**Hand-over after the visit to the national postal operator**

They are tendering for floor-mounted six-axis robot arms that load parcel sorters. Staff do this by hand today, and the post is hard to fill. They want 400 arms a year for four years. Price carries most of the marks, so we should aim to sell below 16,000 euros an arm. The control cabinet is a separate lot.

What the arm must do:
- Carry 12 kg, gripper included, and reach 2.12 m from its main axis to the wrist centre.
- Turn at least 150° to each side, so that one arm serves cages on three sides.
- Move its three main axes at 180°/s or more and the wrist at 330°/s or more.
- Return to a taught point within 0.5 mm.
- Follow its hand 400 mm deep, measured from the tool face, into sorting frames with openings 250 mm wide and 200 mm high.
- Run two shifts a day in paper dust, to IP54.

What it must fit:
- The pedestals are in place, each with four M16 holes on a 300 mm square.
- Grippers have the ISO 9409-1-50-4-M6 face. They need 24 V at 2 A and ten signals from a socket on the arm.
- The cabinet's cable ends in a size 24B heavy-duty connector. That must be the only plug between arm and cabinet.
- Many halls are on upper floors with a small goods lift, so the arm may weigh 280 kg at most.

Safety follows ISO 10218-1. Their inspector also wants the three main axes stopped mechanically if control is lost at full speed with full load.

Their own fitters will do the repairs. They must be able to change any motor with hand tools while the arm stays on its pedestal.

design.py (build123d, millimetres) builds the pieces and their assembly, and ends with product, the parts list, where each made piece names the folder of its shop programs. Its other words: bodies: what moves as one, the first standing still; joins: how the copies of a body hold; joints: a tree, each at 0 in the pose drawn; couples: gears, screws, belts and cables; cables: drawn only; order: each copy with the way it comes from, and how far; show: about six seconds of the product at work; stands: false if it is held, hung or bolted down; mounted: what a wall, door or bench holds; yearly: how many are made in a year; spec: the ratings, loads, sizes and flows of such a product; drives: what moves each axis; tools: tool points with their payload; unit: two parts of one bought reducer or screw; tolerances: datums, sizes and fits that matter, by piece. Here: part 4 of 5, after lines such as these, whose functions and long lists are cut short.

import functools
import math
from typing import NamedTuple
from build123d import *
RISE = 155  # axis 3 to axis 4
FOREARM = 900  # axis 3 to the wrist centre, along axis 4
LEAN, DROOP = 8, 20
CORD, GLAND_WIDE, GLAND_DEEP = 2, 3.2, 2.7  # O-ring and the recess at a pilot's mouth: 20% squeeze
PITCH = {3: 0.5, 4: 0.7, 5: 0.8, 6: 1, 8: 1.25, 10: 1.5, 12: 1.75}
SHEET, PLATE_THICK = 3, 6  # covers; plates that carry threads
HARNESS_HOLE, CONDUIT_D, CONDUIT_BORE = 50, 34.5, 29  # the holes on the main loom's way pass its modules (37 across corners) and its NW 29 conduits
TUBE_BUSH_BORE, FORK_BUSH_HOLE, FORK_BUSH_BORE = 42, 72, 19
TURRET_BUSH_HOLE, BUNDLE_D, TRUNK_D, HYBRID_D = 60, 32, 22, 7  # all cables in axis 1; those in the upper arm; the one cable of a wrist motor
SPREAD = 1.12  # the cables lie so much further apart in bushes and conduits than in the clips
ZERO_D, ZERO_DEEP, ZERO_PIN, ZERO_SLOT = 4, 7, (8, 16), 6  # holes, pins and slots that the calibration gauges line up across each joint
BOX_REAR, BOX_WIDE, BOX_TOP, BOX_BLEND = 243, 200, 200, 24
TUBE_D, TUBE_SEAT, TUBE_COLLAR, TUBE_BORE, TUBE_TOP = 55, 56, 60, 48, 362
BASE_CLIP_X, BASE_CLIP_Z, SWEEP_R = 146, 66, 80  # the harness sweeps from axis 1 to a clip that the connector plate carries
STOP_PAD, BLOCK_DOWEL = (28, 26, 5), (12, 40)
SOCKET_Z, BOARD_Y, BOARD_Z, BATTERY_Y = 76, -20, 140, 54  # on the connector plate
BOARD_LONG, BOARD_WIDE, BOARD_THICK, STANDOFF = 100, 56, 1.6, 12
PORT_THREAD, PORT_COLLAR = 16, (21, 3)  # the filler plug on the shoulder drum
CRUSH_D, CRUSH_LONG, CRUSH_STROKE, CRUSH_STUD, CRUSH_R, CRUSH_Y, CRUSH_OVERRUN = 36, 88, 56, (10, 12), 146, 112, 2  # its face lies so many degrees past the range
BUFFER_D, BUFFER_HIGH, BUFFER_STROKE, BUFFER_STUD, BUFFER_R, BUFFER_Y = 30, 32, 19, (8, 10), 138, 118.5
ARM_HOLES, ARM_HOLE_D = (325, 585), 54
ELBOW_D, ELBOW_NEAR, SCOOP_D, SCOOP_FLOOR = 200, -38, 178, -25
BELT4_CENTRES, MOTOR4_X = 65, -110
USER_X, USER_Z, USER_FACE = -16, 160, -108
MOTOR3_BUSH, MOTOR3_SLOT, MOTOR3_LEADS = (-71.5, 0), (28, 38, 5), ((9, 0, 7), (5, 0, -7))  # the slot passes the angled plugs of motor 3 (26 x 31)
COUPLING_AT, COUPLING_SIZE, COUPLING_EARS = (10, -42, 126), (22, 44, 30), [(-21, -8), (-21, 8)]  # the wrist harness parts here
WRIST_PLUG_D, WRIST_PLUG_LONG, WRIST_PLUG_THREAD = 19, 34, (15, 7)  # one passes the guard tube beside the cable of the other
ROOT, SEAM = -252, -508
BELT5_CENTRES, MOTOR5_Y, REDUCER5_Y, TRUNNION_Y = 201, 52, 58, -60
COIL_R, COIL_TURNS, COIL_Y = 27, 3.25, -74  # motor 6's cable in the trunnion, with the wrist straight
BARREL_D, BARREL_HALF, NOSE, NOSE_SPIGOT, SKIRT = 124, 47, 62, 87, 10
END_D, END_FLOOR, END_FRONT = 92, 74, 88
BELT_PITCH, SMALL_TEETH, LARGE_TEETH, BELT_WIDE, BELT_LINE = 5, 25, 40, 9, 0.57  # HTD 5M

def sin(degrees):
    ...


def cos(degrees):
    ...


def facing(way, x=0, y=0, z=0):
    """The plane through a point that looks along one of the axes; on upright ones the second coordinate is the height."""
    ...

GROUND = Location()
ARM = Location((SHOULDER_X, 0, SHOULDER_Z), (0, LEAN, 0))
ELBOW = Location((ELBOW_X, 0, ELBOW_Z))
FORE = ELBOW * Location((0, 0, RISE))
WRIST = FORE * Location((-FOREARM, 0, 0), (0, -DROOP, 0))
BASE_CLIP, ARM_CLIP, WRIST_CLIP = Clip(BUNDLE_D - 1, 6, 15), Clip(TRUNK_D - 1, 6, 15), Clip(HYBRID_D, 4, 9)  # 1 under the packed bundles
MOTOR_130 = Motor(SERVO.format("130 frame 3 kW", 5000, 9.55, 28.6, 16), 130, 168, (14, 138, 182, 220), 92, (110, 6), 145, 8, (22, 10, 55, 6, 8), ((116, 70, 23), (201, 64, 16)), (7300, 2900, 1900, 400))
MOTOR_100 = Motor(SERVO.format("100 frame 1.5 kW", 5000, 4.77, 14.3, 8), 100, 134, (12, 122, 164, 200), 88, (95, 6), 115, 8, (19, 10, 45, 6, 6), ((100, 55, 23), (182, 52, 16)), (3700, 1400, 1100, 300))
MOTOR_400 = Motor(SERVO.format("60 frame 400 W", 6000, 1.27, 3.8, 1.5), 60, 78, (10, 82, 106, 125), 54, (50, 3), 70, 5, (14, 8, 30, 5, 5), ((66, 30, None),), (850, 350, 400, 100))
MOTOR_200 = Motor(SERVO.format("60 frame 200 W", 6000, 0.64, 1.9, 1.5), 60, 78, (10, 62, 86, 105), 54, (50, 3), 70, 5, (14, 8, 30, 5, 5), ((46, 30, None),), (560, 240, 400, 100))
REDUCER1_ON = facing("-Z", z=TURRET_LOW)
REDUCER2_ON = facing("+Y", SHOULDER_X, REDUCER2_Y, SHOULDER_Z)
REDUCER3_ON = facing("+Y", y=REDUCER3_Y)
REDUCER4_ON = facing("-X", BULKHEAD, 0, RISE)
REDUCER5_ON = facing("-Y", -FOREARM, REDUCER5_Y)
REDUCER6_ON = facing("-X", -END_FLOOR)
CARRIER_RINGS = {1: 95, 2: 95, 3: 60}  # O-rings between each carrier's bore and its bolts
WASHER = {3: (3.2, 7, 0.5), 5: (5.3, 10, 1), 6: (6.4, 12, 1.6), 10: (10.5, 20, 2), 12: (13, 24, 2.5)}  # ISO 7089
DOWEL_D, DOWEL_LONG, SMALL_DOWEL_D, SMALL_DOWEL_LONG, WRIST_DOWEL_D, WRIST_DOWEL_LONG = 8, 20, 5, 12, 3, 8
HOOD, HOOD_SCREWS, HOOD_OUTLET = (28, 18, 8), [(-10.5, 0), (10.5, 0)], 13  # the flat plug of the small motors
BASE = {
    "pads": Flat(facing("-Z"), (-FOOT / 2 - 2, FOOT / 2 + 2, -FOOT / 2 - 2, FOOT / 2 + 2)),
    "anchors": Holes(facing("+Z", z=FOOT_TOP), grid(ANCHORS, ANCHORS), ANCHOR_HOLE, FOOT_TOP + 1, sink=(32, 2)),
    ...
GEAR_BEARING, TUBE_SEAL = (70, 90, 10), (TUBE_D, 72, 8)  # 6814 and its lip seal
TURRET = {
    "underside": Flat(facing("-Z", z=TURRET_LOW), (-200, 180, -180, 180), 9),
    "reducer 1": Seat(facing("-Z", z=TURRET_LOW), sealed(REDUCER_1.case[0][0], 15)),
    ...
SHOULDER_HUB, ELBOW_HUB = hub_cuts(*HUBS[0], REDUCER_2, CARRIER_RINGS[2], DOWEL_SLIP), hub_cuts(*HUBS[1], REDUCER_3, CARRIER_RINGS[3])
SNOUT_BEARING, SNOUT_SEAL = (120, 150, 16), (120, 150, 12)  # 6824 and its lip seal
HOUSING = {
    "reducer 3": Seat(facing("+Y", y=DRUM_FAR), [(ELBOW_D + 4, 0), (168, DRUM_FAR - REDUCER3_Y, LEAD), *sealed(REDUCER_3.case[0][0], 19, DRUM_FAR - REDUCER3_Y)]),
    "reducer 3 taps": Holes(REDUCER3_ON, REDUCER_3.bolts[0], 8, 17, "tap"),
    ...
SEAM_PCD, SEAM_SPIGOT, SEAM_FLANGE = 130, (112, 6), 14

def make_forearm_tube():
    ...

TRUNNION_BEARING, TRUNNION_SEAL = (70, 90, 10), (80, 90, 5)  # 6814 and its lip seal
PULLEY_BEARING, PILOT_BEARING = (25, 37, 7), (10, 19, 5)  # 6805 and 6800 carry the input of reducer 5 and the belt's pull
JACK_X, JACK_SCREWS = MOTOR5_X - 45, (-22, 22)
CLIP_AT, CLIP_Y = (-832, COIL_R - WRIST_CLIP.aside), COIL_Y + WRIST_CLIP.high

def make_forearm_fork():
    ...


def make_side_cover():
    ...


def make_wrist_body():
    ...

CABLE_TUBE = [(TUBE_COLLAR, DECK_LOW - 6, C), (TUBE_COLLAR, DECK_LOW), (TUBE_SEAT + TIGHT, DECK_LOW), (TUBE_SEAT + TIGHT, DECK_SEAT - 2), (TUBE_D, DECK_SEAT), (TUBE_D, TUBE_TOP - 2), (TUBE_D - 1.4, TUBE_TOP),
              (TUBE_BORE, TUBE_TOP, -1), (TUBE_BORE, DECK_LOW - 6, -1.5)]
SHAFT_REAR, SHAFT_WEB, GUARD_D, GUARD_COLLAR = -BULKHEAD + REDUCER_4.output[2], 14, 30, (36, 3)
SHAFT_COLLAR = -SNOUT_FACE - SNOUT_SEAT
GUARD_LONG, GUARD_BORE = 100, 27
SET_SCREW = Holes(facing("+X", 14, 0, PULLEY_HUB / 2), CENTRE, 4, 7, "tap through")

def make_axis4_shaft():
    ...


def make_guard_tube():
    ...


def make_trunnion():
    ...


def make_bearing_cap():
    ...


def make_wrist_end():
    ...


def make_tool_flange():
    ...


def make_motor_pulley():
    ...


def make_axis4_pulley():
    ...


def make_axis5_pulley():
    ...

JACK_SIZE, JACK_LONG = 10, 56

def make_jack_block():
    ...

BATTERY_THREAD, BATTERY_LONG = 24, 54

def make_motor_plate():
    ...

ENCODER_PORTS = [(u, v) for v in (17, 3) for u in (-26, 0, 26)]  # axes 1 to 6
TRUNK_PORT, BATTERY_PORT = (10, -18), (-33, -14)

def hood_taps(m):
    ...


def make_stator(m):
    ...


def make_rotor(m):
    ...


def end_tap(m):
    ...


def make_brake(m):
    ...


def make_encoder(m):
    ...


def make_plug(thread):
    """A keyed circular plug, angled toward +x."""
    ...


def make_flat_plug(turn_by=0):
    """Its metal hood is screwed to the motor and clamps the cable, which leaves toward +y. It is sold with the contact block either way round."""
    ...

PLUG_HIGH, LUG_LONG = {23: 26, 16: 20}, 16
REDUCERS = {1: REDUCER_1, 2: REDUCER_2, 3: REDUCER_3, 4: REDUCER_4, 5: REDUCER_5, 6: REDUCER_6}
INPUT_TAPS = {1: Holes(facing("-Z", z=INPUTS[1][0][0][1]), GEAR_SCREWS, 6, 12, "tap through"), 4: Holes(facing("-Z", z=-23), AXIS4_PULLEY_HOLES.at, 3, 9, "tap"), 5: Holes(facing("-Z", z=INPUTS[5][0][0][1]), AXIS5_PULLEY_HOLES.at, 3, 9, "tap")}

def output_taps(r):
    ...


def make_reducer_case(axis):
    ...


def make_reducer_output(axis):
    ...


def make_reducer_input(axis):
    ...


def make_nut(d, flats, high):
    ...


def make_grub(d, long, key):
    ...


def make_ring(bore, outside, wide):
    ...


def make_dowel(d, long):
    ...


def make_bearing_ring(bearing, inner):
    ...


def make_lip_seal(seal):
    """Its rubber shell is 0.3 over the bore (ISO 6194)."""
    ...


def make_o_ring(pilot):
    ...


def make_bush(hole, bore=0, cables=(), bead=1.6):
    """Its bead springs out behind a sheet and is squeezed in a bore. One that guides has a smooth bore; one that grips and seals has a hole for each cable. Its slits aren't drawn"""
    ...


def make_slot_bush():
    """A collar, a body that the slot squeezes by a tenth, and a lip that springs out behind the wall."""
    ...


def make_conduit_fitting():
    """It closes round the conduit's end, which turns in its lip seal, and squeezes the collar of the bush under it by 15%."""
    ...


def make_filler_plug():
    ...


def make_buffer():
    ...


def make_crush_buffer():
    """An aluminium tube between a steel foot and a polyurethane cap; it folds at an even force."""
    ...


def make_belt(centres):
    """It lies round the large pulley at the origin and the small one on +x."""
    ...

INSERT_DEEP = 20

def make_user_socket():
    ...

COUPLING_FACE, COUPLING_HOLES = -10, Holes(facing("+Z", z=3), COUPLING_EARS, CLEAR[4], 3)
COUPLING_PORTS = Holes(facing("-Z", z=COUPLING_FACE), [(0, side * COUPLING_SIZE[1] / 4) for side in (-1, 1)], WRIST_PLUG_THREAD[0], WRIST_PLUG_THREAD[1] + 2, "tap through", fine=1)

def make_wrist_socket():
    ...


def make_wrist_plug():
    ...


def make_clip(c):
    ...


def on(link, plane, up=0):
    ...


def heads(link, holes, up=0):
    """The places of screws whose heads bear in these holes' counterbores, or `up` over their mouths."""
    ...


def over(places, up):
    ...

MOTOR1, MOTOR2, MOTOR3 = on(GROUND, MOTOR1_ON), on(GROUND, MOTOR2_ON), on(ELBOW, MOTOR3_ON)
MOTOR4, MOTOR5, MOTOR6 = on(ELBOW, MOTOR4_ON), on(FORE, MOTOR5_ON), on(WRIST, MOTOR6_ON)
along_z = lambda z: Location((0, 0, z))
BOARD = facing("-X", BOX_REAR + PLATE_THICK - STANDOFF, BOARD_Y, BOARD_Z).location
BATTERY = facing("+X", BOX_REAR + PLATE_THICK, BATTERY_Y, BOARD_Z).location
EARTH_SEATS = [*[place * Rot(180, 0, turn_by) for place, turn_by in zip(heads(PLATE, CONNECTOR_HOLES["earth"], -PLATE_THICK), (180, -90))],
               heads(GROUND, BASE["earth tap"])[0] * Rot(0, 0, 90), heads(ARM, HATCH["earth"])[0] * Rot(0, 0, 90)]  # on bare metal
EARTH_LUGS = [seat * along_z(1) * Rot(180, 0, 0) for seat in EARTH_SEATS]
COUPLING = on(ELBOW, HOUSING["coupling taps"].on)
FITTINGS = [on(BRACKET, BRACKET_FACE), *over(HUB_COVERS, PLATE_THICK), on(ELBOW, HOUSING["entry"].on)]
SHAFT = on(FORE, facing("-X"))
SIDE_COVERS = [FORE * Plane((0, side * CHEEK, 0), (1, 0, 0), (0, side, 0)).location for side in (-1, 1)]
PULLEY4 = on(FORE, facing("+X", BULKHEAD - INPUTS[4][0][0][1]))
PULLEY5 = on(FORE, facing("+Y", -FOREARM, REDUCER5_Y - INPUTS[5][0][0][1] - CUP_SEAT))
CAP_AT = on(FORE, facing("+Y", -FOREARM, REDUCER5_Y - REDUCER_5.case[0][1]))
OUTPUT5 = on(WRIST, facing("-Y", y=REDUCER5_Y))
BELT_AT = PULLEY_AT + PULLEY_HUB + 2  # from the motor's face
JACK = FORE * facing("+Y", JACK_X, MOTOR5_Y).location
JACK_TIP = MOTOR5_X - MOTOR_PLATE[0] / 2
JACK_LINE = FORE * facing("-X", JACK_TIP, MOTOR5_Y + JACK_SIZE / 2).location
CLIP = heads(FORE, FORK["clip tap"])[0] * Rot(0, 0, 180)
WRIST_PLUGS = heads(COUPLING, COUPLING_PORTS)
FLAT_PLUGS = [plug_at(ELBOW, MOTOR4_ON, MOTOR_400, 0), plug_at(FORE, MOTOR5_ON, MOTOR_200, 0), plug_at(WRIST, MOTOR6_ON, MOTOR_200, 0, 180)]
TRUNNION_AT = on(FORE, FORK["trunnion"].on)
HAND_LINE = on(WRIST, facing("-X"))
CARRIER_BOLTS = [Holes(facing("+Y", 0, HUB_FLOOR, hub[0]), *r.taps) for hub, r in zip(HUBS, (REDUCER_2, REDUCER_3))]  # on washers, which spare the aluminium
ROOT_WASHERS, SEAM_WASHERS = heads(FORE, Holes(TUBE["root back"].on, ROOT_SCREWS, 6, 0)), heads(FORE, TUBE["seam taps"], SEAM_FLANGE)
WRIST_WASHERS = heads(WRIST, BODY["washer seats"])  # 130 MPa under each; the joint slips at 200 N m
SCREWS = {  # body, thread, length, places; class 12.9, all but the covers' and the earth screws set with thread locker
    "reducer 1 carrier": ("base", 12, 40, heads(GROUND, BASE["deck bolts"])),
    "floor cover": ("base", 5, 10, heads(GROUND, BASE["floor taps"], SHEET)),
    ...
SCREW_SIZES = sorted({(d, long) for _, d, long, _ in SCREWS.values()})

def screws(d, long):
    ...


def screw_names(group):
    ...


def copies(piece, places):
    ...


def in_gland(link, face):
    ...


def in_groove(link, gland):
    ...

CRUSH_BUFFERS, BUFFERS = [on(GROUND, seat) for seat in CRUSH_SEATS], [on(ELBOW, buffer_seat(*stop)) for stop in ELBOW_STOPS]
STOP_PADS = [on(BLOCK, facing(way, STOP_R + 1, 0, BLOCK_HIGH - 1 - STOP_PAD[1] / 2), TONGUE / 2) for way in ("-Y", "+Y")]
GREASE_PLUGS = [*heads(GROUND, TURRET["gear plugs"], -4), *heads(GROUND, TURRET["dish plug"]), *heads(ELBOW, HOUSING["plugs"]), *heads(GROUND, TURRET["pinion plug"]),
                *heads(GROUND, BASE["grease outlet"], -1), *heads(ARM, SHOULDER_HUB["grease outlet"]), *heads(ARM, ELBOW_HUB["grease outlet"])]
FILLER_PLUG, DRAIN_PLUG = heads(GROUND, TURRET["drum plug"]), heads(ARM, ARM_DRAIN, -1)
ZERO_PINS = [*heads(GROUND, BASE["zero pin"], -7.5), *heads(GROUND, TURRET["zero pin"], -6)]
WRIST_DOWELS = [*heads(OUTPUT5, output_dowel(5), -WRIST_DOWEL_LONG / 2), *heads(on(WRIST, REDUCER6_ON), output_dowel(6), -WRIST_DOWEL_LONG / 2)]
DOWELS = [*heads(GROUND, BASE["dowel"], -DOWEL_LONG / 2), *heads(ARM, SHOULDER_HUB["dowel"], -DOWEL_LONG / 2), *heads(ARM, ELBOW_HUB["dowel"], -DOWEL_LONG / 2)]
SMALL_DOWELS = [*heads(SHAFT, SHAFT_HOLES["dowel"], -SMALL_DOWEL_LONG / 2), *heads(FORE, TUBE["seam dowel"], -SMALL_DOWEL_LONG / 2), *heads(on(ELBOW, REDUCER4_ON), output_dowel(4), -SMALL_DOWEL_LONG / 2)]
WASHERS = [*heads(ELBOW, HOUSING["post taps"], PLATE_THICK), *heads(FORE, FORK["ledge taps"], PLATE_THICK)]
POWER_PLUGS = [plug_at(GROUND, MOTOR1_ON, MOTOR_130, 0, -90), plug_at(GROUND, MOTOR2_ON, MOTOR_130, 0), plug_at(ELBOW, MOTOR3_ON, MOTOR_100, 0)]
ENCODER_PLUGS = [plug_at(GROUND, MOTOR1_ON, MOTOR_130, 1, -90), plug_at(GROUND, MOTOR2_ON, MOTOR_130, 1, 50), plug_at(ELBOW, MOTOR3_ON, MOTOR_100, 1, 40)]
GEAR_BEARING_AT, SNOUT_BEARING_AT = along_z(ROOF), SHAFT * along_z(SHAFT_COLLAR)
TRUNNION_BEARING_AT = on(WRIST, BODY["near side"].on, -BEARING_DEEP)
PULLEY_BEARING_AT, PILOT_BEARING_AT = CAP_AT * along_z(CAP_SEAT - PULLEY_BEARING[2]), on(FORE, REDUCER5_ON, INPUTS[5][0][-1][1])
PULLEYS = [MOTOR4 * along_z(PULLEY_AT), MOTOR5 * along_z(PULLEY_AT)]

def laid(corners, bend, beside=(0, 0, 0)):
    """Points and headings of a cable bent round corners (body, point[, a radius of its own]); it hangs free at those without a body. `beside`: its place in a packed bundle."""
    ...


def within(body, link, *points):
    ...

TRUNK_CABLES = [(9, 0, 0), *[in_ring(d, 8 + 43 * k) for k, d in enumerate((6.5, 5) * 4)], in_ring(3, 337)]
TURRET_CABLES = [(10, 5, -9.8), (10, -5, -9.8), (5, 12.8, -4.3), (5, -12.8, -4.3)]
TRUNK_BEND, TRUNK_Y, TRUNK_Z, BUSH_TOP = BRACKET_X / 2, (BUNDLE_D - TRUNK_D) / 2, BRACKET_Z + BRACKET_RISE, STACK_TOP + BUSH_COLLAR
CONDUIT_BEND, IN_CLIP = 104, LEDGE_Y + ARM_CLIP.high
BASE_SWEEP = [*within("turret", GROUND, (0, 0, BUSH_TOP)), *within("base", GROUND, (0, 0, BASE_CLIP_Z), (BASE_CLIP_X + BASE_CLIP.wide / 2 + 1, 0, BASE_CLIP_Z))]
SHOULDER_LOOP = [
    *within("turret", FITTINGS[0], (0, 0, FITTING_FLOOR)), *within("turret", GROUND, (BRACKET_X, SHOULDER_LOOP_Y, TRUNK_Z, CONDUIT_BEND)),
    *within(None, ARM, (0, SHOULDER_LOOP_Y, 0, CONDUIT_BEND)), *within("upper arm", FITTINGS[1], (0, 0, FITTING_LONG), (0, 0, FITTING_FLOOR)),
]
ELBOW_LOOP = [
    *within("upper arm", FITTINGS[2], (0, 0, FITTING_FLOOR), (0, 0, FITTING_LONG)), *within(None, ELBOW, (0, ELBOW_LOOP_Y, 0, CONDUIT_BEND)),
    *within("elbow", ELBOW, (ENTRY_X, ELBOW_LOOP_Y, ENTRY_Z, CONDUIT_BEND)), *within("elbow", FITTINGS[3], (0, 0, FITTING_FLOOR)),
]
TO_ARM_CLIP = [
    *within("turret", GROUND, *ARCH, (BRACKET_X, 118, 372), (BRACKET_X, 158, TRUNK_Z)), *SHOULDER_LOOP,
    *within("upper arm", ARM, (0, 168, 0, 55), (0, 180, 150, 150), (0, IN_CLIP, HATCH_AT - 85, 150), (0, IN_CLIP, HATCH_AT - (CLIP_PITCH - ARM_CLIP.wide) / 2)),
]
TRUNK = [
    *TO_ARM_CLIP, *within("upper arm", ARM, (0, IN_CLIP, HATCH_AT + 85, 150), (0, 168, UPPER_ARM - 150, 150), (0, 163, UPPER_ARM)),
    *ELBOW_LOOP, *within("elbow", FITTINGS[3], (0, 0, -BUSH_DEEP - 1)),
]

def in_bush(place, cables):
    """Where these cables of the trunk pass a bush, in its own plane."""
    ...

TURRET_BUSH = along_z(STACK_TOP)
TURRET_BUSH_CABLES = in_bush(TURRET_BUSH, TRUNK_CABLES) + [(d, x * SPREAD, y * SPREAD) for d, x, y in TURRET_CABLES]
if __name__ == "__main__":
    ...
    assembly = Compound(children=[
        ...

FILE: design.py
        MOTOR3 * make_stator(MOTOR_100),  # Motor 1500 W stator-1
        MOTOR3 * make_rotor(MOTOR_100),  # Motor 1500 W rotor-1
        MOTOR3 * make_brake(MOTOR_100),  # Motor 1500 W brake-1
        MOTOR3 * make_encoder(MOTOR_100),  # Motor 1500 W encoder-1
        on(ELBOW, facing("-Y", MOTOR3_BUSH[0], SCOOP_FLOOR, MOTOR3_BUSH[1])) * make_slot_bush(),  # Motor cable bush-1
        heads(ELBOW, HOUSING["user socket"])[0] * make_user_socket(),  # User socket-1
        COUPLING * make_wrist_socket(),  # Wrist socket-1
        *copies(make_wrist_plug(), WRIST_PLUGS),  # Wrist plug
        on(ELBOW, REDUCER4_ON) * make_reducer_case(4),  # Reducer 4 case-1
        on(ELBOW, REDUCER4_ON) * make_reducer_output(4),  # Reducer 4 output-1
        on(ELBOW, REDUCER4_ON) * make_reducer_input(4),  # Reducer 4 input-1
        MOTOR4 * make_stator(MOTOR_400),  # Motor 400 W stator-1
        MOTOR4 * make_rotor(MOTOR_400),  # Motor 400 W rotor-1
        MOTOR4 * make_brake(MOTOR_400),  # Motor 400 W brake-1
        MOTOR4 * make_encoder(MOTOR_400),  # Motor 400 W encoder-1
        *copies(make_motor_plate(), (MOTOR4, MOTOR5)),  # Motor plate
        *copies(make_motor_pulley(), PULLEYS),  # Motor pulley
        *copies(make_grub(4, 5, 2), [on(pulley, SET_SCREW.on) for pulley in PULLEYS]),  # Set screw
        PULLEY4 * make_axis4_pulley(),  # Axis 4 pulley-1
        FORE * Plane((MOTOR4_X - BELT_AT, 0, 0), (0, 0, 1), (-1, 0, 0)).location * make_belt(BELT4_CENTRES),  # Axis 4 belt-1
        SHAFT * make_axis4_shaft(),  # Axis 4 shaft-1
        on(FORE, facing("+X", -SHAFT_REAR - SHAFT_WEB)) * make_guard_tube(),  # Guard tube-1
        SNOUT_BEARING_AT * make_bearing_ring(SNOUT_BEARING, True),  # Snout bearing inner-1
        SNOUT_BEARING_AT * make_bearing_ring(SNOUT_BEARING, False),  # Snout bearing outer-1
        SHAFT * along_z(SHAFT_COLLAR + SNOUT_BEARING[2] + 1.5) * make_lip_seal(SNOUT_SEAL),  # Snout seal-1
        FORE * make_forearm_tube(),  # Forearm tube-1
        FORE * make_forearm_fork(),  # Forearm fork-1
        *copies(make_side_cover(), SIDE_COVERS),  # Side cover
        *copies(make_stator(MOTOR_200), (MOTOR5, MOTOR6)),  # Motor 200 W stator
        *copies(make_rotor(MOTOR_200), (MOTOR5, MOTOR6)),  # Motor 200 W rotor
        *copies(make_brake(MOTOR_200), (MOTOR5, MOTOR6)),  # Motor 200 W brake
        *copies(make_encoder(MOTOR_200), (MOTOR5, MOTOR6)),  # Motor 200 W encoder
        JACK * make_jack_block(),  # Jack block-1
        JACK_LINE * along_z(30) * make_grub(4, 30, 2),  # Jack screw-1
        JACK_LINE * along_z(JACK_TIP - JACK_X + JACK_SIZE / 2) * make_nut(4, 7, 3.2),  # Jack nut-1
        on(FORE, REDUCER5_ON) * make_reducer_case(5),  # Reducer 5 case-1
        OUTPUT5 * make_reducer_output(5),  # Reducer 5 output-1
        on(FORE, REDUCER5_ON) * make_reducer_input(5),  # Reducer 5 input-1
        CAP_AT * make_bearing_cap(),  # Bearing cap-1
        PULLEY_BEARING_AT * make_bearing_ring(PULLEY_BEARING, True),  # Pulley bearing inner-1
        PULLEY_BEARING_AT * make_bearing_ring(PULLEY_BEARING, False),  # Pulley bearing outer-1
        PILOT_BEARING_AT * make_bearing_ring(PILOT_BEARING, True),  # Pilot bearing inner-1
        PILOT_BEARING_AT * make_bearing_ring(PILOT_BEARING, False),  # Pilot bearing outer-1
        PULLEY5 * make_axis5_pulley(),  # Axis 5 pulley-1
        FORE * Plane((-FOREARM, MOTOR5_Y + BELT_AT, 0), (1, 0, 0), (0, 1, 0)).location * make_belt(BELT5_CENTRES),  # Axis 5 belt-1
        CLIP * make_clip(WRIST_CLIP),  # Cable clip-1
        WRIST * make_wrist_body(),  # Wrist body-1
        TRUNNION_AT * make_trunnion(),  # Trunnion-1
        TRUNNION_BEARING_AT * make_bearing_ring(TRUNNION_BEARING, True),  # Trunnion bearing inner-1
        TRUNNION_BEARING_AT * make_bearing_ring(TRUNNION_BEARING, False),  # Trunnion bearing outer-1
        on(WRIST, facing("+Y", y=-BARREL_HALF)) * make_lip_seal(TRUNNION_SEAL),  # Trunnion seal-1
        HAND_LINE * make_wrist_end(),  # Wrist end-1
        on(WRIST, REDUCER6_ON) * make_reducer_case(6),  # Reducer 6 case-1
        on(WRIST, REDUCER6_ON) * make_reducer_output(6),  # Reducer 6 output-1
        MOTOR6 * along_z(END_FLOOR - NOSE) * make_reducer_input(6),  # Reducer 6 input-1
        HAND_LINE * make_tool_flange(),  # Tool flange-1
        *copies(make_crush_buffer(), CRUSH_BUFFERS),  # Crush buffer
        *copies(make_buffer(), BUFFERS),  # Stop buffer
        FITTINGS[0] * make_bush(HARNESS_HOLE, cables=in_bush(FITTINGS[0], TRUNK_CABLES)),  # Harness bush-1
        FITTINGS[3] * make_bush(HARNESS_HOLE, cables=in_bush(FITTINGS[3], TRUNK_CABLES[:-1])),  # Entry bush-1
        *copies(make_bush(HARNESS_HOLE, CONDUIT_BORE), FITTINGS[1:3]),  # Guide bush
        *copies(make_conduit_fitting(), FITTINGS),  # Conduit fitting
        TURRET_BUSH * make_bush(TURRET_BUSH_HOLE, cables=TURRET_BUSH_CABLES, bead=4),  # Turret bush-1
        facing("-Z", z=CABLE_TUBE[0][1]).location * make_bush(TUBE_BORE, TUBE_BUSH_BORE),  # Tube bush-1
        on(FORE, facing("+X", SEAM + SEAM_SPIGOT[1])) * make_bush(FORK_BUSH_HOLE, FORK_BUSH_BORE),  # Fork bush-1
        *copies(make_grub(10, 8, 5), GREASE_PLUGS),  # Grease plug
        FILLER_PLUG[0] * make_filler_plug(),  # Filler plug-1
        DRAIN_PLUG[0] * make_grub(10, 8, 5),  # Drain plug-1
        *copies(make_plug(23), POWER_PLUGS),  # Power plug M23
        *copies(make_plug(16), ENCODER_PLUGS),  # Encoder plug M16
        *copies(make_flat_plug(), FLAT_PLUGS[:2]),  # Flat motor plug
        FLAT_PLUGS[2] * make_flat_plug(180),  # Reversed motor plug-1
        in_gland(GROUND, REDUCER1_ON) * make_o_ring(200),  # O ring 200-1
        *copies(make_o_ring(110), [in_gland(GROUND, TURRET[motor].on) for motor in ("motor 1", "motor 2")]),  # O ring 110
        in_gland(GROUND, REDUCER2_ON) * make_o_ring(186),  # O ring 186-1
        in_gland(ELBOW, REDUCER3_ON) * make_o_ring(130),  # O ring 130-1
        *copies(make_o_ring(95), [in_groove(GROUND, BASE["gland"]), in_groove(ARM, SHOULDER_HUB["gland"]), in_gland(ELBOW, HOUSING["motor 3"].on)]),  # O ring 95
        in_groove(ARM, ELBOW_HUB["gland"]) * make_o_ring(CARRIER_RINGS[3]),  # O ring 60-1
        *copies(make_dowel(DOWEL_D, DOWEL_LONG), DOWELS),  # Dowel 8
        *copies(make_dowel(SMALL_DOWEL_D, SMALL_DOWEL_LONG), SMALL_DOWELS),  # Dowel 5
        *copies(make_dowel(WRIST_DOWEL_D, WRIST_DOWEL_LONG), WRIST_DOWELS),  # Dowel 3
        *copies(make_dowel(*ZERO_PIN), ZERO_PINS),  # Zero pin
        *copies(make_ring(*WASHER[3]), WRIST_WASHERS),  # Washer M3
        *copies(make_ring(*WASHER[6]), ROOT_WASHERS + SEAM_WASHERS),  # Washer M6
        *copies(make_ring(*WASHER[5]), WASHERS),  # Washer M5
        *copies(make_ring(*WASHER[12]), heads(ARM, CARRIER_BOLTS[0])),  # Washer M12
        *copies(make_ring(*WASHER[10]), heads(ARM, CARRIER_BOLTS[1])),  # Washer M10
        *copies(make_ring(*WASHER[5]), over(EARTH_SEATS, 1)),  # Lock washer
        *screws(3, 6),  # Screw M3x6
        *screws(3, 10),  # Screw M3x10
        *screws(3, 12),  # Screw M3x12
        *screws(3, 20),  # Screw M3x20
        *screws(4, 10),  # Screw M4x10
        *screws(4, 12),  # Screw M4x12
        *screws(4, 16),  # Screw M4x16
        *screws(4, 30),  # Screw M4x30
        *screws(5, 8),  # Screw M5x8
        *screws(5, 10),  # Screw M5x10
        *screws(5, 16),  # Screw M5x16
        *screws(5, 20),  # Screw M5x20
        *screws(5, 25),  # Screw M5x25
        *screws(6, 6),  # Screw M6x6
        *screws(6, 12),  # Screw M6x12
        *screws(6, 20),  # Screw M6x20
        *screws(6, 25),  # Screw M6x25
        *screws(6, 110),  # Screw M6x110
        *screws(8, 20),  # Screw M8x20
        *screws(8, 30),  # Screw M8x30
        *screws(8, 35),  # Screw M8x35
        *screws(8, 110),  # Screw M8x110
        *screws(10, 35),  # Screw M10x35
        *screws(10, 40),  # Screw M10x40
        *screws(12, 40),  # Screw M12x40
        *screws(12, 60),  # Screw M12x60
    ])


# ================================================================ the harness
# Two looms of screened robot cable for +/-540 degrees a metre (270 in 0.5 m), built and tested on the bench with all their plugs; the main one carries its two conduits.
# The main loom is drawn in from the elbow to the base, its modules one behind the other: each hole on its way is 48 or more across. The plugs of motor 3 go out through their slot.
# The wrist loom is drawn in from the fork, one plug behind the other. Split bushes and fittings are closed round the looms afterwards.
# The base clip is closed outside, on the connector plate; with the turret bush open, the arch over it gives the length on which that plate draws out.
# Each twisting length is clamped with its joint at mid-range:
#   axis 1, base clip to turret bush, 505 mm, +/-340 degrees a metre (530 if its straight 321 took all); axis 2, bracket to the lower arm clip, 920 mm, 117;
#   axis 3, upper arm clip to the entry bush, 1060 mm, 121; axis 4, wrist plugs to motor 5's hood, 650 mm, 300.
# The bushes between these only guide. Ties bundle the other lengths; they are left off
def backward(stations):
    return [(body, point, -heading) for body, point, heading in stations[::-1]]


def onward(stations, corners, bend, run=None):
    """Leads a cable on from its last station: straight for `run`, then round the corners."""
    body, point, heading = stations[-1]
    return stations + laid([(body, point), (corners[0][0], point + heading * run), *corners], bend)[1:]


def to_plug(body, place, thread, lead=0):
    """The cable's way into a plug's gland, from `lead` before it."""
    high = PLUG_HIGH[thread]
    gland = lambda out: (thread + 3 + out, 0, high / 2 + 1)
    return within(body, place, gland(lead), gland(0))


def at_plug(body, place, thread):
    return laid(to_plug(body, place, thread, 1), 0)[-1:]


def at_hood(body, axis, aside=0):
    return laid(within(body, FLAT_PLUGS[axis - 4], (aside, 1, HOOD_OUTLET), (aside, 0, HOOD_OUTLET)), 0)[-1:]


def to_lug(body, k, lead):
    return within(body, EARTH_LUGS[k], (-LUG_LONG - lead, 0, -1.6), (-LUG_LONG, 0, -1.6))


def from_socket(y, z):
    return [("base", Vector(BOX_REAR + PLATE_THICK - INSERT_DEEP, y, SOCKET_Z + z), Vector(-1, 0, 0))]


def from_board(u, v):
    return [("base", (BOARD * Location((u, v, BOARD_THICK))).position, Vector(-1, 0, 0))]


def through_base(x, y):
    return backward(laid(BASE_SWEEP, SWEEP_R, (x, y, 0)))[:-1]


def trunk(k, corners=TRUNK):
    """One of the trunk's cables, through axes 1, 2 and 3 into the elbow."""
    _, x, y = TRUNK_CABLES[k]
    return through_base(x, y + TRUNK_Y) + laid(corners, TRUNK_BEND, (x, y, 0))


def up_axis_1(k, rise, corners, bend):
    _, x, y = TURRET_CABLES[k]
    return through_base(x, y) + laid([*within("turret", GROUND, *[(x * SPREAD, y * SPREAD, BUSH_TOP + up) for up in (0, rise)]), *corners], bend)


def to_motor_3(stations, k, aside, run):
    x, z = (at + offset for at, offset in zip(MOTOR3_BUSH, MOTOR3_LEADS[k][1:]))
    return onward(stations, within("elbow", ELBOW, (-38, 20 - aside, 92), (x, 20 - aside, z), (x, SCOOP_FLOOR - 8, z)), 32 - aside * 1.4, run)

def to_wrist_socket(stations, u, v, run):
    back = COUPLING_FACE + COUPLING_SIZE[2]
    return onward(stations, within("elbow", COUPLING, (92 - u, v, back + 30 - u), (u, v, back + 30 - u), (u, v, back)), 24, run)


def through_axis_4(k, z):
    """From a wrist plug through the guard tube and the fork's bush."""
    mouth = GUARD_LONG - SHAFT_REAR - SHAFT_WEB
    stations = laid([*within("elbow", WRIST_PLUGS[k], (0, 0, WRIST_PLUG_LONG), (0, 0, WRIST_PLUG_LONG + 19)), *within("elbow", ELBOW, (mouth + 19, 0, RISE + z), (mouth, 0, RISE + z))], 40)
    return stations + [("forearm", (FORE * Location((SEAM - 16, 0, z))).position, Vector(-1, 0, 0))]


def coil():
    """From the clip to motor 6, a pre-formed helix inside the trunnion. A swing of 135 degrees either way takes its radius to 24 or 31, as if a straight cable were bent to 230."""
    outlet = (WRIST.inverse() * FLAT_PLUGS[2] * along_z(HOOD_OUTLET)).position
    sweep, stations = 360 * COIL_TURNS + DROOP, laid(within("forearm", FORE, (CLIP_AT[0] + 150, COIL_Y, COIL_R), (CLIP_AT[0], COIL_Y, COIL_R)), 0)
    climb = (outlet.Y - COIL_Y) / math.radians(sweep)
    for k in range(13):
        wound = (sweep - 180) * k / 12
        body, point = within("wrist" if k == 12 else "forearm", FORE, (-FOREARM - COIL_R * sin(wound), COIL_Y + climb * math.radians(wound), COIL_R * cos(wound)))[0]
        stations.append((body, point, Vector(-COIL_R * cos(wound), climb, -COIL_R * sin(wound)).normalized()))
    r = (COIL_R - outlet.X) / 2  # the last half turn closes in to the hood
    crest = Vector(COIL_R - r, outlet.Y - climb * math.pi / 2, r)
    return stations + laid(within("wrist", WRIST, tuple(crest), tuple(crest + Vector(-r, climb, 0))), 0)[:1] + at_hood("wrist", 6)


def cable(d, stations, finish="black rubber"):
    return {"d": d, "finish": finish, "through": [[body, list(point), list(heading)] for body, point, heading in stations]}


def u_turn(start, end, deep):
    return laid([("base", point) for point in (start, (deep, start.Y, start.Z), (deep, end.Y, end.Z), end)], math.hypot(start.Y - end.Y, start.Z - end.Z) / 2 - 1)


MOTOR_CABLES = [
    cable(10, from_socket(-30, -7) + up_axis_1(0, 45, within("turret", GROUND, (-80, -40, 524), (-80, -196, 484)) + to_plug("turret", POWER_PLUGS[0], 23)[1:], 34)),  # power and brake, motor 1
    cable(10, from_socket(-45, -7) + up_axis_1(1, 32, within("turret", GROUND, (-64, -38, 512), (-64, -38, 416)) + to_plug("turret", POWER_PLUGS[1], 23, 85), 32)),  # power and brake, motor 2
    cable(9, to_motor_3(from_socket(-15, -7) + trunk(0), 0, 0, 67) + at_plug("elbow", POWER_PLUGS[2], 23)),  # power and brake, motor 3
    cable(6.5, from_socket(45, -7) + trunk(1) + at_hood("elbow", 4, 2.7)),  # power and brake, motor 4
    cable(6.5, to_wrist_socket(from_socket(15, -7) + trunk(3), 4, 11, 32)),  # power and brake, motor 5
    cable(6.5, to_wrist_socket(from_socket(0, -7) + trunk(5), 4, -11, 32)),  # power and brake, motor 6
]
ENCODER_CABLES = [
    cable(5, from_board(*ENCODER_PORTS[0]) + up_axis_1(2, 16, within("turret", GROUND, (14, -39, 506), (-20, -39, 540), (-80, -39, 544), (-80, -187, 569)) + to_plug("turret", ENCODER_PLUGS[0], 16)[1:], 18)),  # encoder, motor 1
    cable(5, from_board(*ENCODER_PORTS[1]) + up_axis_1(3, 16, within("turret", GROUND, (-50, -20, 496), (-50, -20, 392), (-125, -85, 400)) + to_plug("turret", ENCODER_PLUGS[1], 16, 25), 16)),  # encoder, motor 2
    cable(5, to_motor_3(from_board(*ENCODER_PORTS[2]) + trunk(2), 1, 9, 76) + laid(within("elbow", ELBOW, (-72, -140, -22), (-70, -190, -26)) + to_plug("elbow", ENCODER_PLUGS[2], 16, 20), 20)),  # encoder, motor 3
    cable(5, from_board(*ENCODER_PORTS[3]) + trunk(8) + at_hood("elbow", 4, -3.4)),  # encoder, motor 4
    cable(5, to_wrist_socket(from_board(*ENCODER_PORTS[4]) + trunk(4), -4, 11, 26)),  # encoder, motor 5
    cable(5, to_wrist_socket(from_board(*ENCODER_PORTS[5]) + trunk(6), -4, -11, 26)),  # encoder, motor 6
]
WRIST_CABLES = [
    cable(HYBRID_D, through_axis_4(0, 4) + laid(within("forearm", FLAT_PLUGS[1], (0, 30, HOOD_OUTLET + 40), (0, 30, HOOD_OUTLET), (0, 0, HOOD_OUTLET)), 28)),  # power, brake and encoder, motor 5
    cable(HYBRID_D, through_axis_4(1, -4) + coil()),  # power, brake and encoder, motor 6
]
USER_CABLE = cable(6.5, from_socket(30, -7) + trunk(7) + laid(within("elbow", ELBOW, (USER_X, -50, USER_Z), (USER_X, USER_FACE + 26, USER_Z)), 0))
BOX_CABLES = [
    cable(8, u_turn(from_board(*TRUNK_PORT)[0][1], from_socket(8, 8)[0][1], 200)),  # signals and screens, from the board to the robot socket
    cable(3, u_turn(from_board(*BATTERY_PORT)[0][1], (BATTERY * along_z(-BATTERY_LONG)).position, 170)),  # battery lead
]
EARTH_CABLES = [
    cable(4, onward(from_socket(-48, 9), within("base", GROUND, (206, -16, 100)) + to_lug("base", 0, 18), 13, 20)),  # earth, from the socket to the plate
    cable(4, laid(to_lug("base", 1, 20)[::-1] + within("base", GROUND, (170, 68, 68), (120, 68, 130), (105, -75, 130), (70, -75, 125), (80, 80, 125), (46, 80, 125), (46, 34, 125)) + to_lug("base", 2, 18), 15)),  # earth, from the plate to the base
    cable(3, from_socket(-34, 9) + trunk(9, TO_ARM_CLIP) + laid(to_lug("upper arm", 3, 1), 0)[-1:]),  # earth, from the socket to the upper arm
]
CONDUITS = [cable(CONDUIT_D, laid(loop, CONDUIT_BEND), "#c4c6ca plastic") for loop in (SHOULDER_LOOP, ELBOW_LOOP)]  # closed corrugated PA12 conduit round the two loops that lie outside
CABLES = [*MOTOR_CABLES, *ENCODER_CABLES, *WRIST_CABLES, USER_CABLE, *BOX_CABLES, *EARTH_CABLES, *CONDUITS]


# ================================================================ the product
WHITE, BLACK, STEEL, DARK_STEEL = "#e9eaee paint", "#1e1e20 paint", "steel", "blackened steel"


def made(material, finish):
    return {"material": material, "finish": finish}


def thread(male, d, pitch, long, on=Plane.XY):
    return {"male": male, "d": d, "pitch": pitch, "from": list(on.origin), "to": list(on.offset(-long).origin)}


def motor_pieces(name, m):
    power, signal = (hood_taps(m).threads(), []) if m.flat else ([thread(False, m.sockets[k][2], 1, 6, m.socket(k))] for k in (0, 1))
    threads = (power, end_tap(m).threads(), [], signal)
    return {f"Motor {name} {part}": {"bought": m.name, "material": "steel", "finish": finish, "grams": grams, "threads": its}
            for part, finish, grams, its in zip(("stator", "rotor", "brake", "encoder"), (BLACK, STEEL, BLACK, "#262628 paint"), m.grams, threads)}


def reducer_pieces(axis):
    r = REDUCERS[axis]
    threads = ([], output_taps(r).threads(), INPUT_TAPS[axis].threads() if axis in INPUT_TAPS else [])
    return {f"Reducer {axis} {part}": {"bought": r.name, "material": "steel", "finish": DARK_STEEL if axis in (1, 6) else STEEL, "grams": grams, "threads": its}
            for part, grams, its in zip(("case", "carrier" if axis < 4 else "output", "input"), r.grams, threads)}


def bearing_pieces(name, number, size, grams):
    return {f"{name} bearing {part}": {"bought": "sealed ball bearing {}, {} x {} x {}".format(number, *size), "material": "steel", "finish": STEEL, "grams": grams / 2} for part in ("inner", "outer")}


def plug_piece(what, d, grams, long=5):
    return {"bought": f"keyed screw-lock {what}, metal shell with all-round screen clamp", "material": "zinc", "finish": BLACK, "grams": grams, "threads": [thread(True, d, 1, long)]}


MADE = {
    "Base": made("cast iron", BLACK), "Turret": made("ductile iron", WHITE),
    **{name: made("aluminium A356", WHITE) for name in ("Upper arm", "Elbow housing", "Elbow cover", "Forearm tube", "Forearm fork", "Side cover", "Wrist body")},
    **{name: made("case-hardening steel 16MnCr5", STEEL) for name in ("Centre gear", "Pinion")},
    **{name: made("steel C45", STEEL) for name in ("Cable tube", "Axis 4 shaft", "Trunnion", "Bearing cap")},
    "Tool flange": made("steel C45", DARK_STEEL), "Stop block": made("structural steel S355", DARK_STEEL), "Stop dog": made("alloy steel 42CrMo4", "zinc steel"), "Jack block": made("steel C45", "zinc steel"),
    "Guard tube": made("acetal (POM)", "white plastic"), "Wrist end": made("aluminium 6061-T6", BLACK),
    **{name: made("aluminium 6061-T6", "aluminium") for name in ("Motor pulley", "Axis 4 pulley", "Axis 5 pulley")},
    "Connector plate": made("mild steel S235", BLACK), "Floor cover": made("mild steel S235", BLACK), "Motor plate": made("mild steel S235", "zinc steel"), "Harness bracket": made("mild steel S235", WHITE),
    "Shoulder cover": made("aluminium 5052-H32", WHITE), "Hub cover": made("aluminium 5052-H32", WHITE), "Encoder board": made("FR4", "green plastic"),
    "Hatch cover": made("aluminium 5052-H32", WHITE), "Clip carrier": made("mild steel S235", "zinc steel"),
}
PIECES = {
    **{name: {"folder": name.lower().replace(" ", "_"), **piece} for name, piece in MADE.items()},
    **motor_pieces("3 kW", MOTOR_130), **motor_pieces("1500 W", MOTOR_100), **motor_pieces("400 W", MOTOR_400), **motor_pieces("200 W", MOTOR_200),
    **{name: piece for axis in REDUCERS for name, piece in reducer_pieces(axis).items()},
    **bearing_pieces("Gear", "6814-2RS C3", GEAR_BEARING, 135), **bearing_pieces("Snout", "6824-2RS C3", SNOUT_BEARING, 540), **bearing_pieces("Trunnion", "6814-2RS", TRUNNION_BEARING, 135),
    **bearing_pieces("Pulley", "6805-2RS", PULLEY_BEARING, 22), **bearing_pieces("Pilot", "6800-2RS", PILOT_BEARING, 6),
    **{name: {"bought": "rotary lip seal {} x {} x {} NBR".format(*size), "material": "rubber NBR", "finish": "black rubber"} for name, size in (("Tube seal", TUBE_SEAL), ("Snout seal", SNOUT_SEAL), ("Trunnion seal", TRUNNION_SEAL))},
    **{f"O ring {d}": {"bought": f"O-ring {d} x {CORD} NBR", "material": "rubber NBR", "finish": "black rubber"} for d in (60, 95, 110, 130, 186, 200)},
    **{f"Axis {axis} belt": {"bought": f"toothed belt HTD {long}-5M-{BELT_WIDE}", "material": "rubber CR", "finish": "black rubber"} for axis, long in ((4, 295), (5, 565))},
    "Robot socket": {"bought": "heavy-duty connector socket, size 24B bulkhead housing with locking lever, six clip-in modules 34 x 14.6 with 12 x 40 A, 24 x 10 A and 25 screened signal contacts, screen clamps on the frame, 500 V", "material": "aluminium A380", "finish": BLACK, "grams": 420},
    "User socket": {"bought": "circular panel socket M25, 12 pins, 24 V 2 A", "material": "zinc", "finish": "#8a8c90 paint", "grams": 70, "threads": [thread(True, 25, 1.5, 26)]},
    "Backup battery": {"bought": "encoder backup battery, primary lithium AA 3.6 V 2.4 Ah, fused, in a panel holder M24 with sealed screw cap and lead", "material": "ABS", "finish": "black plastic", "grams": 40,
                       "threads": [thread(True, BATTERY_THREAD, 1.5, 9)]},
    "Wrist socket": {"bought": "twin hybrid socket M15 with flange, metal shell with screen clamps, 2 x 15 poles, 400 V 5 A", "material": "zinc", "finish": "zinc steel", "grams": 70, "threads": COUPLING_PORTS.threads()},
    "Wrist plug": plug_piece("hybrid plug M15, 15 poles: 3 + PE + 2 brake + 6 encoder + inner screen + 2 spare, 400 V 5 A", WRIST_PLUG_THREAD[0], 30, WRIST_PLUG_THREAD[1]),
    "Earth lug": {"bought": "ring terminal M5 for 2.5 mm2", "material": "copper", "finish": "tin"},
    "Power plug M23": plug_piece("angled motor plug M23, 3 + PE + 2 brake, 630 V 30 A continuous", 23, 110), "Encoder plug M16": plug_piece("angled encoder plug M16, 6 pins", 16, 45),
    **{name: {"bought": f"keyed low-profile motor plug with metal hood and screen clamp, {side} outlet, 3 + PE + 2 brake + 6 encoder + inner screen, 250 V 9 A", "material": "zinc", "finish": "zinc steel", "grams": 20}
       for name, side in (("Flat motor plug", "left"), ("Reversed motor plug", "right"))},
    "Stop buffer": {"bought": f"single-use aluminium crash damper {BUFFER_D} x {BUFFER_HIGH} with polyurethane cap and M8 stud, 20 kN over {BUFFER_STROKE}, 380 J", "material": "aluminium 6061-T6", "finish": WHITE,
                    "grams": 45, "threads": [thread(True, BUFFER_STUD[0], PITCH[BUFFER_STUD[0]], BUFFER_STUD[1])]},
    "Crush buffer": {"bought": f"single-use aluminium crash damper {CRUSH_D} x {CRUSH_LONG} with polyurethane cap and M10 stud, 45 kN over {CRUSH_STROKE}, 2520 J", "material": "aluminium 6061-T6", "finish": WHITE,
                     "grams": 130, "threads": [thread(True, CRUSH_STUD[0], PITCH[CRUSH_STUD[0]], CRUSH_STUD[1])]},
    "Stop pad": {"bought": "self-adhesive bumper pad {} x {} x {}, 90 Shore A".format(*STOP_PAD), "material": "rubber NBR", "finish": "black rubber"},
    **{name: {"bought": f"split sealing grommet with strain relief for {count} cables and a {hole} hole, IP54", "material": "rubber NBR", "finish": "black rubber"}
       for name, hole, count in (("Harness bush", HARNESS_HOLE, len(TRUNK_CABLES)), ("Entry bush", HARNESS_HOLE, len(TRUNK_CABLES) - 1), ("Turret bush", TURRET_BUSH_HOLE, len(TURRET_BUSH_CABLES)))},
    "Motor cable bush": {"bought": "split sealing grommet with strain relief for 2 cables and a {} x {} cut-out, IP54".format(*MOTOR3_SLOT), "material": "rubber NBR", "finish": "#b4b6ba plastic"},
    **{name: {"bought": f"split cable grommet with a smooth bore for a {hole} hole", "material": "rubber NBR", "finish": "black rubber"}
       for name, hole in (("Guide bush", HARNESS_HOLE), ("Tube bush", TUBE_BORE), ("Fork bush", FORK_BUSH_HOLE))},
    "Conduit fitting": {"bought": "two-piece flange fitting with sealed swivel for corrugated conduit NW 29, IP54", "material": "PA6", "finish": "#c4c6ca plastic", "grams": 35},
    "Core hole cap": {"bought": f"recessed blanking grommet for a {ARM_HOLE_D} hole", "material": "rubber EPDM", "finish": "black rubber"},
    **{name: {"bought": f"rubber-lined P-clip DIN 3016, {c.bore} x {c.wide}", "material": "steel", "finish": "zinc steel", "grams": grams}
       for name, c, grams in (("Base clip", BASE_CLIP, 25), ("Arm clip", ARM_CLIP, 20), ("Cable clip", WRIST_CLIP, 4))},
    "Grease plug": {"bought": "socket pipe plug DIN 906 M10x1", "material": "steel", "finish": "zinc steel", "threads": [thread(True, 10, 1, 8)]},
    "Filler plug": {"bought": f"collared screw plug DIN 908 M{PORT_THREAD}x1.5 with seal", "material": "steel", "finish": "zinc steel", "threads": [thread(True, PORT_THREAD, 1.5, 12)]},
    "Drain plug": {"bought": "drain and breather pipe plug, taper thread DIN 158 M10x1, with sintered filter, IP55", "material": "brass C360", "finish": "brass", "threads": [thread(True, 10, 1, 8)]},
    "End washer": {"bought": "shaft end washer 8.4 x 30 x 3", "material": "steel", "finish": DARK_STEEL},
    "Standoff": {"bought": f"STANDOFF M3x{STANDOFF}"}, "Set screw": {"bought": "ISO4026 M4x5"}, "Jack screw": {"bought": "ISO4026 M4x30"}, "Jack nut": {"bought": "ISO4032 M4"},
    **{f"Washer M{d}": {"bought": f"ISO7089 M{d}"} for d in WASHER}, "Lock washer": {"bought": "serrated lock washer DIN 6798 A 5.3", "material": "steel", "finish": "zinc steel"},
    "Dowel 8": {"bought": f"ISO2338 {DOWEL_D}x{DOWEL_LONG}"}, "Dowel 5": {"bought": f"ISO2338 {SMALL_DOWEL_D}x{SMALL_DOWEL_LONG}"},
    "Dowel 3": {"bought": f"ISO2338 {WRIST_DOWEL_D}x{WRIST_DOWEL_LONG}"}, "Zero pin": {"bought": "ISO2338 {}x{}".format(*ZERO_PIN)},
    "Dowel 12": {"bought": "hardened dowel pin ISO 8734 {} x {}".format(*BLOCK_DOWEL), "material": "steel", "finish": STEEL},
    **{f"Screw M{d}x{long}": {"bought": f"ISO4762 M{d}x{long}", **({"finish": DARK_STEEL} if (d > 5 and long > 6) or (d, long) in ((4, 12), (4, 30)) else {})} for d, long in SCREW_SIZES},
}


def one(*names):
    return [f"{name}-1" for name in names]


def some(name, *numbers):
    return [f"{name}-{k}" for k in numbers]


MOTORS = {1: ("3 kW", 1), 2: ("3 kW", 2), 3: ("1500 W", 1), 4: ("400 W", 1), 5: ("200 W", 1), 6: ("200 W", 2)}


def motor(axis, *parts):
    name, copy = MOTORS[axis]
    return [f"Motor {name} {part}-{copy}" for part in parts or ("stator", "rotor", "brake", "encoder")]


def plugs(axis):
    return [f"Power plug M23-{axis}", f"Encoder plug M16-{axis}"] if axis < 4 else [f"Flat motor plug-{axis - 3}"] if axis < 6 else one("Reversed motor plug")


def frame(axis):
    return motor(axis, "stator", "brake", "encoder") + plugs(axis)


def reducer(axis):
    return one(*reducer_pieces(axis))


SHOULDER_WASHERS, ELBOW_WASHERS = (some(f"Washer M{bolts.d}", *range(1, len(bolts.at) + 1)) for bolts in CARRIER_BOLTS)
FOREARM_WASHERS, OUTPUT_WASHERS = (some(f"Washer M{d}", *range(1, len(places) + 1)) for d, places in ((6, ROOT_WASHERS + SEAM_WASHERS), (3, WRIST_WASHERS)))
BODIES = {
    "base": one("Base", "Cable tube", "Floor cover", "Stop block", "Connector plate", "Robot socket", "Encoder board", "Backup battery", "Clip carrier", "Base clip", "Tube bush", "Reducer 1 carrier", "O ring 95", "Dowel 8", "Zero pin")
    + some("Standoff", 1, 2, 3, 4) + some("Earth lug", 1, 2, 3) + some("Lock washer", 1, 2, 3) + some("Stop pad", 1, 2) + some("Dowel 12", 1, 2) + ["Grease plug-7"],
    "turret": one("Turret", "Stop dog", "Reducer 1 case", "Reducer 2 case", "Gear bearing outer", "Tube seal", "Harness bracket", "Harness bush", "Turret bush", "O ring 200", "O ring 186")
    + frame(1) + frame(2) + some("O ring 110", 1, 2) + some("Crush buffer", 1, 2) + some("Grease plug", 1, 2, 3, 6) + one("Filler plug", "Conduit fitting") + ["Zero pin-2"],
    "gear 1": one("Centre gear", "Reducer 1 input", "Gear bearing inner"),
    "rotor 1": motor(1, "rotor") + one("Pinion", "End washer"),
    "rotor 2": motor(2, "rotor") + one("Reducer 2 input"),
    "upper arm": one("Upper arm", "Shoulder cover", "Hub cover", "Reducer 2 carrier", "Reducer 3 carrier", "O ring 60") + ["O ring 95-2", "Earth lug-4", "Lock washer-4"] + some("Guide bush", 1, 2) + some("Dowel 8", 2, 3)
    + some("Core hole cap", 1, 2) + some("Arm clip", 1, 2) + some("Grease plug", 8, 9) + one("Hatch cover", "Drain plug") + some("Conduit fitting", 2, 3) + SHOULDER_WASHERS + ELBOW_WASHERS,
    "elbow": one("Elbow housing", "Elbow cover", "Reducer 3 case", "Reducer 4 case", "Motor plate", "Axis 4 belt", "Snout bearing outer", "Snout seal", "Motor cable bush", "User socket", "O ring 130")
    + frame(3) + frame(4) + ["Conduit fitting-4", "O ring 95-3"] + one("Entry bush", "Wrist socket") + some("Wrist plug", 1, 2) + some("Stop buffer", 1, 2) + some("Grease plug", 4, 5) + some("Washer M5", 1, 2, 3, 4),
    "rotor 3": motor(3, "rotor") + one("Reducer 3 input"),
    "input 4": one("Axis 4 pulley", "Reducer 4 input"),
    "rotor 4": motor(4, "rotor") + one("Motor pulley", "Set screw"),
    "forearm": one("Forearm tube", "Forearm fork", "Axis 4 shaft", "Guard tube", "Reducer 4 output", "Snout bearing inner", "Reducer 5 case", "Axis 5 belt", "Jack block", "Jack screw", "Jack nut", "Cable clip")
    + one("Trunnion", "Trunnion bearing inner", "Bearing cap", "Pulley bearing outer", "Fork bush") + frame(5) + ["Motor plate-2"] + some("Side cover", 1, 2) + some("Dowel 5", 1, 2, 3)
    + some("Washer M5", 5, 6, 7, 8) + FOREARM_WASHERS,
    "input 5": one("Axis 5 pulley", "Reducer 5 input", "Pulley bearing inner", "Pilot bearing inner"),
    "rotor 5": motor(5, "rotor") + ["Motor pulley-2", "Set screw-2"],
    "wrist": one("Wrist body", "Trunnion bearing outer", "Trunnion seal", "Pilot bearing outer", "Reducer 5 output", "Dowel 3", "Wrist end", "Reducer 6 case") + frame(6) + OUTPUT_WASHERS,
    "rotor 6": motor(6, "rotor") + one("Reducer 6 input"),
    "flange": one("Tool flange", "Reducer 6 output") + ["Dowel 3-2"],
}
for seat, (body, *_) in SCREWS.items():
    BODIES[body] += screw_names(seat)


def way(place):
    """Where a place's z axis points."""
    return [round(v, 9) for v in place.z_axis.direction]


def hinge(name, parent, child, place, limits=None, pose=0):
    return {"name": name, "type": "hinge", "on": parent, "moves": child, "at": list(place.position), "axis": way(place), **({"range": [v - pose for v in limits]} if limits else {})}


def put(names, direction, travel):
    return {"put": names, "from": list(direction), "travel": travel}


def screw_in(*groups):
    return [put(screw_names(group), way(SCREWS[group][3][0]), SCREWS[group][2] + 3) for group in groups]


def each(name, places, *numbers, travel=15):
    return [put([f"{name}-{k}"], way(places[k - 1]), travel) for k in numbers]


def plug_in(axis):
    return [put(plugs(axis), way((POWER_PLUGS + FLAT_PLUGS)[axis - 1]), 8), *(screw_in(f"plug {axis}") if axis > 3 else [])]


def earth(screws, *numbers):
    return [put(some(name, *numbers), way(EARTH_SEATS[numbers[0] - 1]), 10) for name in ("Earth lug", "Lock washer")] + screw_in(screws)


def group(name, first, *steps):
    return {"group": name, "steps": [{"put": first}, *steps]}


UP, DOWN, NEAR, FAR, FRONT, REAR = (0, 0, 1), (0, 0, -1), (0, -1, 0), (0, 1, 0), (-1, 0, 0), (1, 0, 0)
OUT, PLATE_DRAW = way(HAND_LINE), 115
# The input gears of reducers 2 and 3 are screwed to their motors on the bench, and go in and come out with them; here they come with the unit that they are sold with
# Each closed belt is hung on its motor's pulley and goes in with the motor. The large pulley of axis 4 is pushed into its loop afterwards, flange last; the belt of axis 5 drops over its pulley's open side.
# They are then tensioned, that of axis 4 by a spring balance on the motor, that of axis 5 by the jack screw
# Every cover, plate and flange without an O-ring is bedded in silicone on its machined face, which isn't drawn
ORDER = [
    {"put": one("Base")}, put(one("Cable tube"), DOWN, 380), put(one("O ring 95"), UP, 70),
    put(some("Dowel 12", 1, 2), UP, 25), put(one("Stop block"), UP, 25), *screw_in("stop block"), *each("Stop pad", STOP_PADS, 1, 2), *each("Zero pin", ZERO_PINS, 1), *each("Grease plug", GREASE_PLUGS, 7),
    group("axis 1 gearing", reducer(1), put(one("Dowel 8"), DOWN, 15), put(one("Centre gear"), UP, 20), *screw_in("centre gear"), put(one("Gear bearing inner", "Gear bearing outer"), UP, 15)),
    group("turret", one("Turret"), put(one("Stop dog"), DOWN, 40), *each("Zero pin", ZERO_PINS, 2), put(one("Tube seal"), DOWN, 120), put(one("O ring 200"), DOWN, 10), put(["@axis 1 gearing"], DOWN, 110),
          *screw_in("reducer 1 case")),
    put(["@turret"], UP, 200), *screw_in("reducer 1 carrier"), put(one("O ring 110"), UP, 20),
    group("motor 1", motor(1), put(one("Pinion"), DOWN, 55), put(one("End washer"), DOWN, 10), *screw_in("pinion")),
    put(["@motor 1"], UP, 90), *screw_in("motor 1"), *each("Grease plug", GREASE_PLUGS, 1, 2, 3, 6), *each("Filler plug", FILLER_PLUG, 1),
    put(one("Harness bracket"), UP, 20), *screw_in("bracket"), *each("Crush buffer", CRUSH_BUFFERS, 1, 2),
    put(one("O ring 186"), FAR, 60), put(reducer(2), FAR, 170), *screw_in("reducer 2 case"),
    put(["O ring 110-2"], NEAR, 10), put(motor(2), NEAR, 70), *screw_in("motor 2", "input 2"), put(["Dowel 8-2"], FAR, 15),
    group("upper arm", one("Upper arm"), put(["O ring 95-2", "O ring 60-1", "Dowel 8-3"], NEAR, 25), *each("Grease plug", GREASE_PLUGS, 8, 9), *each("Drain plug", DRAIN_PLUG, 1)),
    put(["@upper arm"], FAR, 40), put(SHOULDER_WASHERS, FAR, 100), *screw_in("reducer 2 carrier"),
    group("axis 4 shaft", one("Axis 4 shaft"), put(one("Guard tube"), REAR, 25), put(one("Dowel 5"), FRONT, 10), put(one("Snout bearing inner", "Snout bearing outer"), FRONT, 45)),
    group("elbow", one("Elbow housing"), put(one("O ring 130"), FAR, 50), put(reducer(3), FAR, 160), *screw_in("reducer 3 case"),
          put(["O ring 95-3"], NEAR, 100), *each("Grease plug", GREASE_PLUGS, 4, 5), put(motor(3), NEAR, 70), *screw_in("motor 3", "input 3"), *each("Stop buffer", BUFFERS, 1, 2),
          put(reducer(4), FRONT, 120), *screw_in("reducer 4 case"), put(["Dowel 5-3"], FRONT, 60),
          put(["@axis 4 shaft"], FRONT, 140), *screw_in("shaft"), put(one("Snout seal"), FRONT, 25),
          put(one("User socket"), NEAR, 35)),
    put(["@elbow"], NEAR, 40), put(ELBOW_WASHERS, FAR, 80), *screw_in("reducer 3 carrier"),
    put(one("Forearm tube"), FRONT, 20), put(FOREARM_WASHERS[:len(ROOT_WASHERS)], FRONT, 28), *screw_in("root"), put(["Dowel 5-2"], FRONT, 10),
    group("fork", one("Forearm fork"), put(one("Fork bush"), REAR, 15)),
    put(["@fork"], FRONT, 20), put(FOREARM_WASHERS[len(ROOT_WASHERS):], FRONT, 15), *screw_in("seam", "top"),
    group("wrist body", one("Wrist body"), put(one("Dowel 3"), FAR, 15), put(one("Trunnion bearing inner", "Trunnion bearing outer"), NEAR, 25), put(one("Trunnion seal"), NEAR, 10)),
    group("axis 5 gearing", reducer(5), put(one("Pilot bearing inner", "Pilot bearing outer"), NEAR, 10), put(one("Pulley bearing inner", "Pulley bearing outer"), FAR, 15)),
    put(["@wrist body"], FRONT, 140), put(["@axis 5 gearing"], FAR, 40), put(one("Bearing cap"), FAR, 20), *screw_in("reducer 5 case"), put(OUTPUT_WASHERS, NEAR, 110), *screw_in("reducer 5 output"),
    put(one("Trunnion"), NEAR, 45), *screw_in("trunnion"),
    group("motor 6", motor(6), put(one("Wrist end"), OUT, 40), *screw_in("motor 6")),
    group("tool flange", one("Tool flange"), put(["Dowel 3-2"], [-v for v in OUT], 10)),
    put(["@motor 6"], OUT, 120), *screw_in("wrist end"), put(reducer(6), OUT, 35), *screw_in("reducer 6 case", "input 6"), put(["@tool flange"], OUT, 10), *screw_in("tool flange"),
    group("motor 5", motor(5), put(["Motor plate-2"], FAR, 40), *screw_in("motor 5"), put(["Motor pulley-2"], FAR, 30), put(["Set screw-2"], REAR, 8), *plug_in(5)),
    group("jack", one("Jack block"), put(one("Jack screw"), FRONT, 25), put(one("Jack nut"), FRONT, 15)),
    {"put": ["@motor 5"], "path": [[-7.5, 0, 0], [0, 130, 0]]}, put(["@jack"], FAR, 25), *screw_in("jack block"), put(one("Axis 5 pulley"), FAR, 15), *screw_in("pulley 5"), {"put": one("Axis 5 belt"), "in_place": "wound"},
    put(some("Washer M5", 5, 6, 7, 8), FAR, 20), *screw_in("plate 5"),
    *[step for axis in (1, 2, 3, 6) for step in plug_in(axis)], put(one("Cable clip"), NEAR, 25), *screw_in("clip"),
    group("motor 4", motor(4), put(one("Motor plate"), FRONT, 40), *screw_in("motor 4"), put(one("Motor pulley"), FRONT, 30), put(one("Set screw"), DOWN, 8), *plug_in(4)),
    {"put": ["@motor 4"], "path": [[30, 0, 0], [0, 0, -25], [250, 0, 0]]}, {"put": one("Axis 4 belt"), "in_place": "wound"}, {"put": one("Axis 4 pulley"), "path": [[35, 0, 0], [0, 0, -20], [250, 0, 0]]}, *screw_in("pulley 4"),
    put(some("Washer M5", 1, 2, 3, 4), REAR, 160), put(screw_names("plate 4"), REAR, 180),
    put(one("Wrist socket"), REAR, 120), *screw_in("wrist socket"), {"put": some("Wrist plug", 1, 2), "path": [[-10, 0, 0], [0, 35, 0], [190, 0, 0]]},
    put(one("Shoulder cover", "Hub cover"), FAR, 30), *screw_in("hub covers"), put(one("Tube bush"), DOWN, 15),
    group("connector plate", one("Connector plate"), put(some("Standoff", 1, 2, 3, 4), REAR, 15), put(one("Clip carrier"), FRONT, 10), *screw_in("clip carrier"), put(one("Encoder board"), FRONT, 10), *screw_in("board"),
          *earth("earth", 1, 2), put(one("Backup battery"), REAR, 60), put(one("Robot socket"), REAR, 25), *screw_in("robot socket"), put(one("Base clip"), NEAR, 30), *screw_in("base clip")),
    put(["@connector plate"], REAR, PLATE_DRAW), *screw_in("connector plate"), *earth("base earth", 3), put(one("Floor cover"), DOWN, 15), *screw_in("floor cover"),
    {"put": one("Turret bush"), "path": [[0, 0, 12], [80, 0, 0]]}, put(one("Harness bush", "Entry bush") + some("Guide bush", 1, 2), FAR, 15), put(one("Motor cable bush"), NEAR, 20),
    put(some("Conduit fitting", 1, 2, 3, 4), FAR, 15), *screw_in("fitting 1", "fitting 2", "fitting 3", "fitting 4"),
